Subject: Tweezers for handling silicon wafers

Hello,

We supply small wafer labs and university cleanrooms. Their staff still move single wafers by hand, and fingers and general-purpose tweezers leave marks and chips. We need hand tweezers made for wafers, 20,000 a year.

They must take standard wafers of 100, 125 and 150 mm diameter, which are 0.525, 0.625 and 0.675 mm thick. They pick them up from a flat bench, and also from cassettes with slots 4.76 mm apart. The tool may touch the front within 5 mm of the rim and the back within 10 mm. It must hold a 150 mm wafer level or on edge, wet or dry, at a squeeze of no more than 30 N, and let go as soon as the hand relaxes.

The jaws should open at least 8 mm and shut with no more than 7 N, because people use them all day in gloves. However hard someone squeezes, the wafer should not feel more than 10 N, and a firm 30 N squeeze must not spoil the opening. Please keep the tool under 150 mm long and 25 g.

The working end gets wet with deionised water, isopropanol, acetone and dilute nitric acid, and now and then touches a hotplate at 200 °C. Nothing may flake off or trap liquid near the wafer.

We would like to buy at about 12 euros each, ex works.

The maker is a general hand-tool and instrument firm. It has machining, presswork, moulding, casting, welding, heat treatment and finishing, with the usual suppliers of bar, sheet, wire, polymers, springs and fasteners.

Regards,
Purchasing, laboratory supplies

# The design

**What the wafer asks for**

The worst wafer is the 150. Its volume is about 11.9 cm³, so at 2.33 g/cm³ it weighs 28 g, or 0.27 N. That is little, but I may only hold it at the rim, so nearly all of it overhangs. The lever sets the clamping force, not the weight.

The tool has to get under a wafer lying flat on a bench. The middle of the thinnest rim is only 0.26 mm up, so one jaw must be a thin blade. The other jaw comes down on the front, within 5 mm of the rim.

**Two arms and no pivot**

I first consider pivoted tongs with a return spring. A pin through two 1.5 mm arms has 3 mm of bearing length. With 0.02 mm of play the jaws, 100 mm away, wander by 0.02/3 × 100 = 0.7 mm, and the bore holds acid. One strip folded at the tail avoids the joint, but its blank is over 260 mm long with a different head at each end. Two separate arms, joined tail to tail, can start from one common blank in one die, and I can align the jaws before joining them. At 12 euros that decides it: two pieces, nothing bought in. The arms are their own springs and stand open at rest, so relaxing the hand releases the wafer.

For material I look at PEEK, which is kind to silicon. It softens above about 143 °C, so a sprung arm would lose its set at the hotplate. Stainless steel stands the heat and all four liquids without a coating that could flake. 316L would also do, but nothing on the list needs it and it costs more. I take 304 in quarter-hard strip, with a yield of at least 515 MPa. It still bends round an inside radius of one thickness, and it is never annealed.

**Where the arm should bend**

A plain strip 10 mm wide and 1.5 mm thick fails twice. Two of them weigh 10 × 1.5 × 131 × 2 × 0.0079 = 31 g, and shutting the jaws takes about 30 N at the middle of the grip. Strip of 0.75 mm throughout makes grip and neck eight times softer, so the fingers bring the arms together instead of pressing the jaws.

So the thickness varies. The grip is 1.5 mm thick. Behind it the arm tapers to a spring leaf of 0.75 mm, about 9 mm wide, and the tail stays at 0.75. Per newton at the grip, the thin leaf moves the jaw 37 × 11 × 101 / (193,000 × 0.32) = 0.67 mm. The taper and grip bring that to about 0.9 mm. The opening is 10 mm, so each head travels 5 mm and the jaws shut at 5 to 6 N. The root of the leaf then sees about 5.6 × 42.5 / 0.88 = 270 MPa.

Both grips carry 11 cross grooves, 0.2 mm deep at 1 mm pitch, on the outer face only. A gloved fingertip covers them all. With 35 grooves about the same middle, the shorter lever at the rear end would ask for about 11 N to shut the jaws. At the last of the 11, the leaf gives 32 × 11 × 101 / (193,000 × 0.32) = 0.58 mm per newton, or about 0.75 mm with the taper and grip, so it takes 5 / 0.75 = 6.7 N. Ahead of the grips the neck narrows to 2.9 mm, then flares to a head 14.6 mm wide and 0.6 mm thick.

**Getting under the rim**

The lower head steps outward by 2.6 mm and runs on as a blade about 9 mm long. Its outer face is bevelled at 12° to an edge of 0.1 mm. Tilted 12°, the blade lies on its bevel with the edge 0.1 mm above the bench, and the rim rides up it. Held at 8°, it rests on the back of the bevel with the edge at 0.27 mm, and butts against a 100 mm wafer. At 12° there is nearly 16 mm under the middle of the grip.

The step is the depth stop. A full-width wall would touch the round rim at one point and dam up liquid. I cut a window 10 mm wide through the whole height of the step, leaving a bridge of 2.3 mm at each side. The rim of a 125 wafer bulges 0.2 mm into the window and rests on two points, which centre it. If 7 N bore right at the front edge, the bridges would see 7 × 9.4 / 0.276 = 240 MPa.

**Pressing without crushing**

A plain bar as the upper jaw would trap a film of liquid across 14.6 mm. Instead the upper head turns square towards the blade, drops 3.4 mm and ends in five forward-pointing feet, each 1.7 mm wide. The 1.5 mm slots between them run 1.7 mm up the wall and break that film up. The toes land 5.3 mm behind the blade's edge and under 4 mm in from the rim. The wall passes the lower arm's step with about 0.5 mm to spare.

A plain blade would hold a film against the wafer's back, up to 4.2 mm from any opening. So four slots, 1.5 mm wide and in line with those of the feet, run 6 mm back from its front edge and leave a tine facing each foot. No point of the blade is then more than about 1.6 mm from an opening. The slots stop 2.45 mm short of the window, or the middle of the blade would come loose. If 7 N bore on the tip of a single tine, its root would see 7 × 6 / 0.103 = 410 MPa, and the band behind the slots, bent and twisted between the bridges, about 210 MPa. Both are under the strip's 515.

A level 150 wafer pivots on the blade's edge and pushes up at the heels of the feet, 7.3 mm back. That takes 0.27 × 66 / 7.3 = 2.4 N. On edge, at a friction of 0.4, the two faces must resist the turning moment at a mean radius of about 3.9 mm: 0.27 × 72 / (2 × 0.4 × 3.9) = 6 N or so.

I estimate that the jaws receive 0.3 of the finger force beyond shutting. That puts the level hold at about 13 N of squeeze and the edge hold at about 26 N. The feet dip by 1.5° because the necks flex as the force grows; the soles should come flat at about 15 N.

The limit on force comes from the two cranks. The feet drop further than the blade steps, so the jaws meet with the necks still about 0.9 mm apart, plus the wafer. Squeeze harder and the necks flex until they touch. I estimate that this happens at 29 N, with 7 N on the wafer; beyond that the arms carry the load. The narrowest part of the neck then sees about 7 × 17 / 0.44 = 270 MPa.

At 30 N the leaf root sees roughly (30 × 42.5 − 7.3 × 106) / 0.88 = 570 MPa, which is over the strip's 515. So I coin the leaf from 0.85 to 0.75 mm while forming it, which should raise its yield to about 760 MPa.

**Making 40,000 arms from one blank**

Both arms are blanked from 1.6 mm strip, lengthwise along the rolling direction, then ground thin in the flat at head, neck, leaf and tail. That asks for gentle tapers. The slots of both arms are milled in the flat. One press stroke cranks the head, sinks the grooves and coins the handle; a trim follows. The lower arm's window is punched through the wall from the side and its lips trimmed from above, so each cut goes through one thickness. Its bevel is ground last.

For assembly, the lower arm goes into a jig, grooves outward, and the upper arm is laid on it with tails flush. Two 3.5 mm spot welds on the middle line, 3.5 and 14 mm from the end, join the tails over a flat lap about 17 mm long. The arms are trued by hand to the 10 mm opening. Blade and feet are lapped together, weld marks polished flush, and the tool blasted, polished at its edges, passivated and packed.

**Against the brief**

- Length under 150 mm: met, 131.
- Mass under 25 g: met. Two arms of about 1.11 cm³ at 7.9 g/cm³ give 18 g.
- Opening of at least 8 mm, and letting go when the hand relaxes: opening met, 10 at rest. Nothing latches, but letting go of a wet wafer is to be tested, since a film may hold it to the blade.
- Shutting force up to 7 N: met along the grooves by calculation, with 5 to 6 N at their middle and 6.7 N at their rear end. The margin there is thin: a leaf 0.02 mm too thick would ask for about 5 / (0.58 × (0.75 / 0.77)³ + 0.17) = 7.1 N. The leaf's tolerance must be set before release, and the rear grooves dropped if it can't be held.
- Contact zones: met, under 4 mm of the 5 allowed on the front and, with a 100 wafer's bulge, 9.1 + 0.25 = 9.35 mm of the 10 on the back.
- Pick-up from a bench: to be tested. Tilted to about 12°, the edge passes under the rim by calculation, but a gloved fingertip then has less than 16 mm below the middle of the grip; held much flatter, the blade butts. If the finger doesn't fit, both cranks must deepen, against the needs of the cassette.
- Holding a 150 wafer level within 30 N: to be tested, estimated at 13 N.
- Holding it on edge: to be tested dry, missed wet. About 6 N is needed and 7 N is the ceiling, so a wet, slippery wafer may slip. At 7 N the friction must reach 0.27 × 72 / (2 × 7 × 3.9) = 0.36, so both heads must be widened to grip at a larger radius; how far depends on the friction measured wet.
- No more than 10 N on the wafer: to be tested, estimated at 7 N with the fingers at the middle of the grip.
- No marks or chips: to be tested, as bare steel bears on the silicon. If it marks, the blade's edge and the feet must be polished smoother and tried again.
- Opening kept after 30 N: to be tested, since it rests on the coined yield.
- All-day use: fatigue isn't worked out yet. Each edge hold takes the leaf root to about (26 × 42.5 − 6 × 106) / 0.88 = 530 MPa, so its life must be calculated before the die is made.
- Cassettes: partly missed. The blade fits the 4.09 mm gap easily, but the upper jaw needs the slot above empty and must enter part closed. Is that enough for the buyer? If not, both cranks must become shallower together, which costs finger room on the bench. Their square bends allow 2.6 − 3 × 0.6 = 0.8 mm at most, so entry under a neighbouring wafer must be tried before the die is made.
- Liquids and 200 °C: met by bare 304. Keep it out of hydrochloric and hydrofluoric acid.
- No trapped liquid near the wafer: missed by calculation, and still to be tested. The window and slots open up the step, the feet and the blade, where no point is more than about 1.6 mm from an opening. But surface tension can hold water in a 1.5 mm slot to a height of 2 × 0.072 / (1,000 × 9.81 × 0.0015) = 0.0098 m, or about 10 mm, and the blade is only 0.6 mm thick. So some may stay until it is shaken or blown out. To empty by themselves with the blade level, the slots would have to be about 24 mm wide, more than the head. Will the buyer accept blowing it dry? If not, the head needs another form. The lap at the tail is a crevice, but over 100 mm away.
- 12 euros: not costed. The common blank, 304 and the lack of bought parts serve it, but grinding, milling, truing and lapping must be priced before release.

Two weak spots remain. A full 100 N grip would put an estimated 700 MPa in the leaves, close to their yield. Coining so thin a leaf also loads the die hard, at an estimated 1,600 MPa. So the coined yield must be measured on samples, and the die's steel chosen for that pressure.

**Open points, not yet in the model below**

- Head width: waits for the friction measured wet, and holds up the release.
- Crank depth: waits for the buyer's answer on cassettes, and holds up the release too, as the die depends on it.
- Drainage of the head: waits for the buyer's answer on blowing it dry, and holds up the release too, as the head may need another form.

design.py (build123d, millimetres) builds the pieces and their assembly, and ends with product, the parts list, where each made piece names the folder of its shop programs. Its other words: bodies: what moves as one, the first standing still; joins: how the copies of a body hold; joints: a tree, each at 0 in the pose drawn; lifted: off the floor for this move; stops: copies that meet at the end of a range; order: each copy with the way it comes from, and how far; show: about six seconds of the product at work; flexes: a piece that bends as the hinge; yearly: how many are made in a year; spec: the ratings, loads, sizes and flows of such a product.

FILE: design.py
from math import atan, cos, degrees, radians, tan

from build123d import *


# In each arm x runs from the paddle's tip to the tail, y across, and z outward from the neck's inner face.
LENGTH = 131
HEAD_W, HEAD_L = 14.6, 18.5
TAIL_W, TAIL_T = 10, 1.5
OPENING = 10
HEAD_T, THICK, THIN = 0.6, 1.5, TAIL_T / 2  # head; grip; leaf and tail
SPREAD = 2  # degrees by which each neck stands off the welded face
SLOPE = tan(radians(SPREAD))
BEND_R, EDGE_R = HEAD_T, 0.3
MATERIAL, TEMPER = "stainless steel 304", "quarter-hard"

# Paddle, for SEMI M1 wafers of 100 to 150: the rim stops against the two bridges beside the window
STEP_X, STEP = 9.1, 2.6
WINDOW_X, WINDOW_L, WINDOW_W, WINDOW_R = 9.2, 1.5, 10, 0.4
DRAIN_L = 6  # the blade's slots, in line with those between the teeth, stop short of the window
NOSE_R = 36
BEVEL_ANGLE, LAND = 12, 0.1  # the lead-in's edge, polished round, passes under the middle of a lying wafer's rim

# Teeth: they drop further than the paddle steps, so the jaws meet before the necks
TEETH, SLOT_W, TOOTH_X, TOE_R = 5, 1.5, 5.2, 0.25
WALL_X, SLOT_H = 7.9, 1.7  # the wall passes the paddle's step with room for forming and welding
DROP = 3.4  # shut, the head stands lower than the next wafer at the cassette pitch of 4.76
TOE_IN = 1.5  # degrees by which the toes dip, so that the soles lie flat when the necks flex
TOE_DROP = DROP + (WALL_X - TOOTH_X) * tan(radians(TOE_IN))
TOOTH_PITCH = (HEAD_W + SLOT_W) / TEETH

# Each head: its tip, its wall, how far it is cranked outward, and its toe-in
PADDLE_HEAD, TOOTHED_HEAD = (0, STEP_X, STEP, 0), (TOOTH_X, WALL_X, -DROP, TOE_IN)

# The line of each neck passes the tail's end by BELLY, which keeps the squeezed grips apart
BELLY = (OPENING + TOE_DROP - STEP) / 2 - (LENGTH - TOOTH_X) * SLOPE
ARM_L = LENGTH / cos(radians(SPREAD)) + (BELLY + STEP) * SLOPE

# One side of the outline: x, y and blend radius at each corner
SHOULDER_X, END_L = 14.4, 2.7
OUTLINE = [
    (HEAD_L, 1.3, 7.5),  # shoulder into neck
    (40, 2.2, 250),  # neck
    (67, 4.7, 150),  # grip
    (98, 4.3, 400),  # waist
    (122, TAIL_W / 2, 100),
    (ARM_L - END_L, TAIL_W / 2, 3.5),  # round tail
    (ARM_L, TAIL_W / 2 - END_L, 5.5),
]

# Along the handle: thick grip, knee, thin spring leaf, and the root where the flat tail begins
GRIP_FROM, KNEE_X, GRIP_TO, LEAF_X, ROOT_X = 34, 70, 89, 101, 112
WALLS = [(SHOULDER_X, HEAD_T), (GRIP_FROM, THICK), (KNEE_X, THICK), (GRIP_TO, THICK), (LEAF_X, THIN), (ROOT_X, THIN), (ARM_L, THIN)]
BOW_R = 60
GROOVES, GROOVE_X, GROOVE_PITCH, GROOVE_W = 11, 64.5, 1, 0.6  # they end where 7 N still shuts the jaws
GROOVE_DEPTH = 0.2


def bow(x):
    """Height of the inner face: level to the knee, falling to the root, and rising along the tail."""
    if x >= ROOT_X:
        return (x - ARM_L) * SLOPE - BELLY
    return bow(ROOT_X) * max(x - KNEE_X, 0) / (ROOT_X - KNEE_X)


def section(tip, wall, crank, toe_in):
    """An arm along its middle. The head is cranked at wall (outward if positive) and runs on to tip."""
    inner_x, outer_x = (wall, wall + HEAD_T) if crank > 0 else (wall + HEAD_T, wall)
    bends = [BEND_R, BEND_R + HEAD_T] if crank > 0 else [BEND_R + HEAD_T, BEND_R]
    dip = tan(radians(toe_in))
    sole = [(x, crank + (x - wall) * dip) for x in (tip, inner_x)]
    back = [(x, crank + (x - wall) * dip + HEAD_T) for x in (tip, outer_x)]
    with BuildSketch(Plane.XZ) as side:
        with BuildLine():
            inner = FilletPolyline(*sole, (inner_x, 0), *[(x, bow(x)) for x in (KNEE_X, ROOT_X, ARM_L)], radius=bends + [BOW_R] * 2)
            outer = FilletPolyline(*back, (outer_x, HEAD_T), *[(x, bow(x) + t) for x, t in WALLS], radius=bends[::-1] + [BOW_R] * 6)
            Line(inner @ 0, outer @ 0)
            Line(inner @ 1, outer @ 1)
        make_face()
    return side.sketch


def outline():
    """Plan of an arm, from the convex nose to the round tail."""
    with BuildSketch() as plan:
        with BuildLine():
            corner = (NOSE_R - (NOSE_R**2 - HEAD_W**2 / 4) ** 0.5, HEAD_W / 2)
            RadiusArc((0, 0), corner, NOSE_R)
            Line(corner, (SHOULDER_X, HEAD_W / 2))
            FilletPolyline((SHOULDER_X, HEAD_W / 2), *[(x, y) for x, y, r in OUTLINE], (ARM_L, 0), radius=[r for x, y, r in OUTLINE])
            mirror(about=Plane.XZ)
        make_face()
    return plan.sketch


def grooves():
    """The vees that are coined across the outer face of the grip."""
    places = [GROOVE_X + i * GROOVE_PITCH for i in range(GROOVES)]
    with BuildSketch(Plane.XZ) as vees:
        with Locations([(x, bow(x) + THICK) for x in places]):
            Polygon((0, -GROOVE_DEPTH), (GROOVE_W, GROOVE_DEPTH), (-GROOVE_W, GROOVE_DEPTH), align=None)
    return vees.sketch


def plain_arm(head):
    """What both arms share: the grooved handle with its rounded outer edges, and a cranked head."""
    with BuildPart() as arm:
        extrude(outline(), HEAD_W, both=True)
        extrude(section(*head), HEAD_W, both=True, mode=Mode.INTERSECT)
        outer = arm.faces().filter_by(lambda face: face.normal_at().Z > 0.9)
        fillet((outer.edges() - outer.edges().filter_by(Axis.Y)).filter_by_position(Axis.X, STEP_X, ARM_L), EDGE_R)
        extrude(grooves(), HEAD_W, both=True, mode=Mode.SUBTRACT)
    return arm.part


def make_paddle_arm():
    with BuildPart() as arm:
        add(plain_arm(PADDLE_HEAD))
        with BuildSketch():
            with Locations((WINDOW_X, 0)):
                RectangleRounded(WINDOW_L, WINDOW_W, WINDOW_R)
            with GridLocations(0, TOOTH_PITCH, 1, TEETH - 1):
                SlotOverall(2 * DRAIN_L, SLOT_W)
        extrude(amount=STEP + HEAD_T, mode=Mode.SUBTRACT)
        with BuildSketch(Plane.XZ), Locations((0, STEP + LAND)):  # lead-in bevel on the outer face
            Polygon((0, 0), (HEAD_T / tan(radians(BEVEL_ANGLE)), HEAD_T), (-HEAD_T, HEAD_T), (-HEAD_T, 0), align=None)
        revolve(axis=Axis((NOSE_R, 0, 0), (0, 0, 1)), mode=Mode.SUBTRACT)
    return arm.part


def make_toothed_arm():
    with BuildPart() as arm:
        add(plain_arm(TOOTHED_HEAD))
        with BuildSketch(Plane.YZ), Locations((0, -DROP)), GridLocations(TOOTH_PITCH, 0, TEETH - 1, 1):
            SlotOverall(2 * SLOT_H, SLOT_W, rotation=90)
        extrude(amount=SHOULDER_X, mode=Mode.SUBTRACT)
        fillet(arm.faces().group_by(Axis.X)[0].edges(), TOE_R)
    return arm.part


LEAN = degrees(atan((HEAD_W - TAIL_W) / 2 / (ARM_L - END_L - SHOULDER_X)))
TAIL_END = Pos(LENGTH - END_L, 0, TAIL_W / 2) * Rot(0, LEAN, 0) * Pos(END_L, 0, 0)
PADDLE_AT, TOOTHED_AT = (TAIL_END * Rot(side, 0, 0) * Rot(0, SPREAD, 0) * Pos(-ARM_L, 0, BELLY) for side in (-90, 90))
ROOT = TAIL_END * Pos(ROOT_X - ARM_L, 0, 0)
WAFER_SEAT = PADDLE_AT * Pos(STEP_X / 2, 0, STEP)
FINGER = TOOTHED_AT * Pos(GROOVE_X + (GROOVES - 1) * GROOVE_PITCH / 2, 0, THICK)
SHUT = degrees(OPENING / (ROOT_X - TOOTH_X))  # both leaves together, until the feet meet the blade

if __name__ == "__main__":
    assembly = Compound(children=[
        PADDLE_AT * make_paddle_arm(),  # Paddle arm-1
        TOOTHED_AT * make_toothed_arm(),  # Toothed arm-1
    ])

product = {
    "name": "Five-tooth wafer tweezers",
    "yearly": 20000,
    "pieces": {
        "Paddle arm": {"folder": "paddle_arm", "material": MATERIAL, "finish": "stainless steel"},
        "Toothed arm": {"folder": "toothed_arm", "material": MATERIAL, "finish": "stainless steel"},
    },
    "bodies": {"paddle": ["Paddle arm-1"], "jaw": ["Toothed arm-1"]},
    # Two spot welds of 3.5 on the tails' middle line, 3.5 and 14 from the end, polished flush
    "joins": [["Toothed arm-1", "Paddle arm-1", "weld"]],
    "joints": [{"name": "squeeze", "type": "hinge", "on": "paddle", "moves": "jaw", "at": ROOT.position, "axis": -ROOT.z_axis.direction,
                "range": [0, SHUT], "flexes": "Toothed arm-1", "lifted": True}],
    "stops": [{"joint": "squeeze", "at": SHUT, "between": ["Toothed arm-1", "Paddle arm-1"]}],
    "order": [{"put": ["Paddle arm-1"]}, {"put": ["Toothed arm-1"], "from": [0, -1, 0], "travel": 20}],
    "show": [{"move": {"squeeze": SHUT}, "seconds": 1.5}, {"move": {"squeeze": 0}, "seconds": 1.5}] * 2,
    "spec": {"size": [LENGTH, None, HEAD_W], "grams": 18, "wafer": 125, "range_c": [15, 200],
             "mates": [["Paddle arm-1", "wafer 125", WAFER_SEAT.position, -WAFER_SEAT.z_axis.direction]],  # the blade only grips the wafer's rim
             "wetted": ["Paddle arm-1", "Toothed arm-1"], "meets": ["deionised water", "isopropanol", "acetone", "dilute nitric acid"],
             # At the grip's middle 5 N shuts the jaws, 9 N holds a 125 wafer level and 13 N a 150; at 29 N the necks meet, with 7 N on the wafer.
             "loads": [{"on": "Toothed arm-1", "newtons": 30, "way": [0, 1, 0], "at": FINGER.position}]},
}
